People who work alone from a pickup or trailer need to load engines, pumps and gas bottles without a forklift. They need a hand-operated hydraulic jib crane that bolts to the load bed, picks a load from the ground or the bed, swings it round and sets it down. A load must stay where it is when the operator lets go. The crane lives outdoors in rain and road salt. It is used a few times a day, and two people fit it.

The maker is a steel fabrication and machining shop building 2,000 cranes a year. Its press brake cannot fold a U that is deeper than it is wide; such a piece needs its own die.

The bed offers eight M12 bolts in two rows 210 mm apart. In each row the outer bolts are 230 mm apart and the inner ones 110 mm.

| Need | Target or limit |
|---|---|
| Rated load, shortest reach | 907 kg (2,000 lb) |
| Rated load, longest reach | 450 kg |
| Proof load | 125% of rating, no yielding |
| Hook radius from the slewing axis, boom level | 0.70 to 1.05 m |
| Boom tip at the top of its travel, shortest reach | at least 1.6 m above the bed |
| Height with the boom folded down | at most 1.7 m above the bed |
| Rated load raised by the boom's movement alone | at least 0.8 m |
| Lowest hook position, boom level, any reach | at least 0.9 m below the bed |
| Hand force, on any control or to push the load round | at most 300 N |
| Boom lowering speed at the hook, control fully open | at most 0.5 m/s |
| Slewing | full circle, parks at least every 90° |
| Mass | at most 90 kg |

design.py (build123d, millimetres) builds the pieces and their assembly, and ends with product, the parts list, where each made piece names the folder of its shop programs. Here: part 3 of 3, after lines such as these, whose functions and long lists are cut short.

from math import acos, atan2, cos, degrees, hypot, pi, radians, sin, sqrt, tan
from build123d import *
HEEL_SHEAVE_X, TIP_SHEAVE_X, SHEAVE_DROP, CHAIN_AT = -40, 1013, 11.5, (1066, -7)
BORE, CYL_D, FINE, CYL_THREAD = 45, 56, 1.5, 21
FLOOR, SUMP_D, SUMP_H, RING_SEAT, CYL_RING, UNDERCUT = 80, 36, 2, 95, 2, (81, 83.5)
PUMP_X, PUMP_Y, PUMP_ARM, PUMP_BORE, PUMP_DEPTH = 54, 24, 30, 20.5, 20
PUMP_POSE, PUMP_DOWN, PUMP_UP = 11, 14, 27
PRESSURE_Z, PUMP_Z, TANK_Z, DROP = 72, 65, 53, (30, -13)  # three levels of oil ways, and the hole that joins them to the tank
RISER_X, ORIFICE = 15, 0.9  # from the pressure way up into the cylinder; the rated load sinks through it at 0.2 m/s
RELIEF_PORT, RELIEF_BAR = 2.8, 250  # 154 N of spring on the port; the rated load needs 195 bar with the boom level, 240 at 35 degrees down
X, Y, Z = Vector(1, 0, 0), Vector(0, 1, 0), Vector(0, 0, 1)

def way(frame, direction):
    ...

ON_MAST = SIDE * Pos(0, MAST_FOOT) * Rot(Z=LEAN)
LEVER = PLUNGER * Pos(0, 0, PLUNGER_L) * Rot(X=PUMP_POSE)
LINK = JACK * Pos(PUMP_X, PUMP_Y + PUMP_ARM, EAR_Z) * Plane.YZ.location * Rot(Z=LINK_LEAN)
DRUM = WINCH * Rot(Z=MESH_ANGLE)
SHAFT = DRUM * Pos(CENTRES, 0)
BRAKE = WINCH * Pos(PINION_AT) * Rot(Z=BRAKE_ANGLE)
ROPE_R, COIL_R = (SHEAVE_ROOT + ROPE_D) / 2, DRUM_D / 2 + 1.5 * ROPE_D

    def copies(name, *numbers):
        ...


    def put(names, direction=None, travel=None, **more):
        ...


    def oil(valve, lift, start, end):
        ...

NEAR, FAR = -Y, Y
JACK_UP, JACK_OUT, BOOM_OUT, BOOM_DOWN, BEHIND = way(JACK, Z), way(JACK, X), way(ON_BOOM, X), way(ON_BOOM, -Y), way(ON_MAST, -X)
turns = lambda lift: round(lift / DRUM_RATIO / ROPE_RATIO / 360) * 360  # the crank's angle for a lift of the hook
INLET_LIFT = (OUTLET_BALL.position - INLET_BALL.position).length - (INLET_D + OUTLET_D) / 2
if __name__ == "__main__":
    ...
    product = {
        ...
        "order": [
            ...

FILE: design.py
            put(copies("Flange bolt", 1, 2, 5, 6), Z, 48), put(copies("Flange nut", 1, 2, 5, 6), -Z, 20),
            put(copies("Flange nut", 3, 4), -X, 40), put(copies("Flange bolt", 3, 4), -Z, 48),
            put("Lock screw", NEAR, 30),
            put("Lock grip", path=[-Z * 8, NEAR * 30]),
            put("Guide roller", -X, 40), put("Roller axle", NEAR, 130), put("Roller clip", -X, 30),
            put("Rating plate", NEAR, 20), put(copies("Plate rivet", 1, 2), NEAR, 20),
            {"group": "boom", "steps": [
                put("Boom"), put(copies("Heel lug", 1, 2), BOOM_DOWN, 30), put("Hinge tube", NEAR, 110), put("Doubler", BOOM_DOWN, 30), put(copies("Ram lug", 1, 2), BOOM_DOWN, 30),
                put("Rope keeper", -BOOM_OUT, 40), put("Grease nipple-2", BOOM_OUT, 20),
                put("Stop spacer", BOOM_OUT, 793), put("Stop bolt", NEAR, 110), put("Washer M12-1", FAR, 30), put("Lock nut M12-1", FAR, 30),
                {"group": "heel sheave", "steps": [put("Sheave-1"), put("Sheave bush-1", NEAR, 30)]},
                put("@heel sheave", path=[BOOM_DOWN * 45, -BOOM_OUT * 100]), put(copies("Heel spacer", 1, 2), -BOOM_OUT, 60), put("Heel axle", NEAR, 100), put("Axle clip-1", -BOOM_OUT, 40)]},
            put("@boom", Z, 100),
            put("Hinge bolt", NEAR, 150), put("Washer M16-1", FAR, 40), put("Washer M16-2", FAR, 40), put("Lock nut M16-1", FAR, 40),
            {"group": "jack", "steps": [
                put("Jack base"),
                put("Inlet ball", JACK_UP, 50), put("Outlet ball", JACK_UP, 40), put("Plug seal-1", JACK_UP, 10), put("Valve plug", JACK_UP, 30),
                put("Overload ball", NEAR, 40), put("Spring cup", NEAR, 40), put("Overload spring", NEAR, 40), put("Overload screw", NEAR, 20), put("Plug seal-2", NEAR, 20), put("Overload cap", NEAR, 20),
                put(["Pressure plug", *copies("Oil way plug", 1, 2)], JACK_OUT, 15), put("Oil way plug-3", FAR, 15),
                {"group": "release", "steps": [put("Release screw"), put("Release seal", FAR, 25), put("Release pin", JACK_OUT, 20)]},
                put("@release", NEAR, 50), put("Stop pin", JACK_UP, 40),
                {"group": "ram", "steps": [put("Ram"), put("Stop tube", -JACK_UP, 160), put("Piston", -JACK_UP, 30), put("Piston back-up", -JACK_UP, 15), put("Piston seal", -JACK_UP, 15)]},
                {"group": "cylinder", "steps": [put("Cylinder"), put("@ram", -JACK_UP, 1010)]},
                put("Cylinder seal", JACK_UP, 30), put("@cylinder", JACK_UP, 30),
                put("Tank seal-1", JACK_UP, 1000), put("Reservoir", JACK_UP, 1000),
                {"group": "top nut", "steps": [put("Top nut"), put("Ram seal", -JACK_UP, 35), put("Wiper", JACK_UP, 15), put("Nut seal", -JACK_UP, 25)]},
                put("@top nut", JACK_UP, 530),  # over the taped eye
                put("Barrel seal", JACK_UP, 20), put("Pump barrel", JACK_UP, 30),
                {"group": "plunger", "steps": [put("Plunger"), put("Plunger back-up", -JACK_UP, 25), put("Plunger seal", -JACK_UP, 25)]},
                put("@plunger", JACK_UP, 70),
                put("Lever socket", JACK_UP, 40), put("Plunger pin", JACK_OUT, 40), put("Pump clip-3", way(LEVER, -Y), 15),
                put(copies("Pump link", 1, 2), FAR, 40), put(copies("Link pin", 1, 2), JACK_OUT, 50), put(copies("Pump clip", 1, 2), way(LINK, -X), 15),
                put("Fill plug", FAR, 15)]},  # after the oil
            put("@jack", X, 150),
            put(copies("Jack bolt", 1, 2), NEAR, 100), put(copies("Washer M20", 1, 2), FAR, 40), put(copies("Washer M20", 3, 4), FAR, 40), put(copies("Lock nut M20", 1, 2), FAR, 40),
            {"group": "extension", "steps": [
                put("Extension"),
                {"group": "tip sheave", "steps": [put("Sheave-2"), put("Sheave bush-2", NEAR, 30)]},
                put("@tip sheave", BOOM_DOWN, 80), put(copies("Tip spacer", 1, 2), BOOM_OUT, 170),
                put("Tip axle", NEAR, 90), put("Axle clip-2", -BOOM_OUT, 40)]},
            put("@extension", BOOM_OUT, 773),
            put("Extension pin", NEAR, 100), put("Pin clip", BOOM_DOWN, 40),
            {"group": "winch", "steps": [  # built and tested on the bench
                put("Winch frame"), put(["Pawl stud", "Spring seat", "Cover post"], NEAR, 20), put("Shaft bush-1", NEAR, 20), put("Shaft bush-2", FAR, 20),
                put("Pinion", BEHIND, 150), put("Winch shaft", NEAR, 130), put("Pinion pin", way(SHAFT, -Y), 40),
                {"group": "drum", "steps": [
                    put("Drum barrel"), put("Drum cheek", FAR, 30), put("Drum bush-1", NEAR, 30), put("Drum bush-2", FAR, 30),
                    put("Drum gear", NEAR, 30), put(copies("Gear screw", *range(1, 7)), NEAR, 40),
                    put("Rope", in_place="wound"), put("Rope clamp", FAR, 20), put(copies("Clamp screw", 1, 2), path=[NEAR * 18, way(DRUM, Y) * 60])]},
                put("@drum", way(DRUM, -X), 200), put("Drum axle", NEAR, 110), put("Axle clip-3", BEHIND, 30),
                put("Brake disc", NEAR, 70), put("Friction washer-1", NEAR, 70), put("Ratchet", NEAR, 70), put("Friction washer-2", NEAR, 70),
                put("Pawl", NEAR, 30), put("Pawl clip", way(BRAKE, -X), 20), put("Pawl spring", NEAR, 30),
                put("Cover", NEAR, 70), put(["Cover bolt", "Cover screw"], NEAR, 20),
                {"group": "crank", "steps": [put("Brake nut"), put("Crank", NEAR, 30)]},
                put("@crank", NEAR, 60), put("Crank washer", NEAR, 30), put("Lock nut M10-1", NEAR, 30),
                put("Crank grip", NEAR, 20), put("Grip screw", NEAR, 130), put("Jam nut", FAR, 20)]},
            put("@winch", BEHIND, 30),
            *[put(copies(name, 1, 2), BEHIND, 200) for name in ("Washer M10", "Winch bolt")],
            *[put(f"{name}-3", path=[BEHIND * 22, way(ON_MAST, Y) * 80]) for name in ("Washer M10", "Winch bolt")],
            put("Hook", -Z, 30), put("Rope eye", in_place="threaded"), put("Weight", along="Hook-1"),  # a made-up rope is reeved from the tip, plain end first
            put("Pump handle", way(LEVER, -Y), 70), put("Handle plug", way(LEVER, -Y), 20),
        ],
        "show": [
            {"move": {"winch": turns(250)}, "seconds": 2, "steady": True},
            {"move": {"release": 360, "lock": 1080}, "seconds": 0.6},
            {"move": {"ram": -170}, "seconds": 1.2},
            {"move": {"release": 0, "swivel": -50}, "seconds": 1},
            *[{"move": stroke, "seconds": 0.35} for ram in (-110, -55, 0) for stroke in ({"pump": PUMP_POSE + PUMP_UP}, {"pump": 0, "ram": ram})],
        ],
        "carries": [{"on": ["Hook-1"], "newtons": 8900}],
        "spec": {
            "work": [
                {"drive": "winch", "by": "arm", "out": "hoist", "travel": 1100, "newtons": 8900},
                {"drive": "pump", "by": "arm", "out": "plunger", "travel": 20, "newtons": 4000},
                {"drive": "ram", "by": "fluid", "out": "lift", "travel": 78, "newtons": 8900 * (TIP_SHEAVE_X + ROPE_R - 90), "rated": RELIEF_BAR / 10 * pi * BORE**2 / 4},  # the rope's pull behind the hinge helps by 90
            ],
            "loads": [{"on": "Hook-1", "newtons": 8900}, {"joint": "pump", "newtons": 400}, {"in": "Cylinder-1", "bar": RELIEF_BAR}],
            "mates": [["Base plate-1", "holes 230x210"]],
            "flows": [
                oil("release", 720, (RISER_X + 5, 0, PRESSURE_Z), (*DROP, RING_SEAT - 10)),
                oil("inlet valve", INLET_LIFT, (*DROP, RING_SEAT - 10), (PUMP_X, PUMP_Y, PUMP_Z + 5)),
                oil("outlet valve", 3, (PUMP_X, PUMP_Y, PUMP_Z + 5), (RISER_X + 5, 0, PRESSURE_Z)),
            ],
        },
        "stands": False,
        "mounted": ["Base plate-1"],
    }
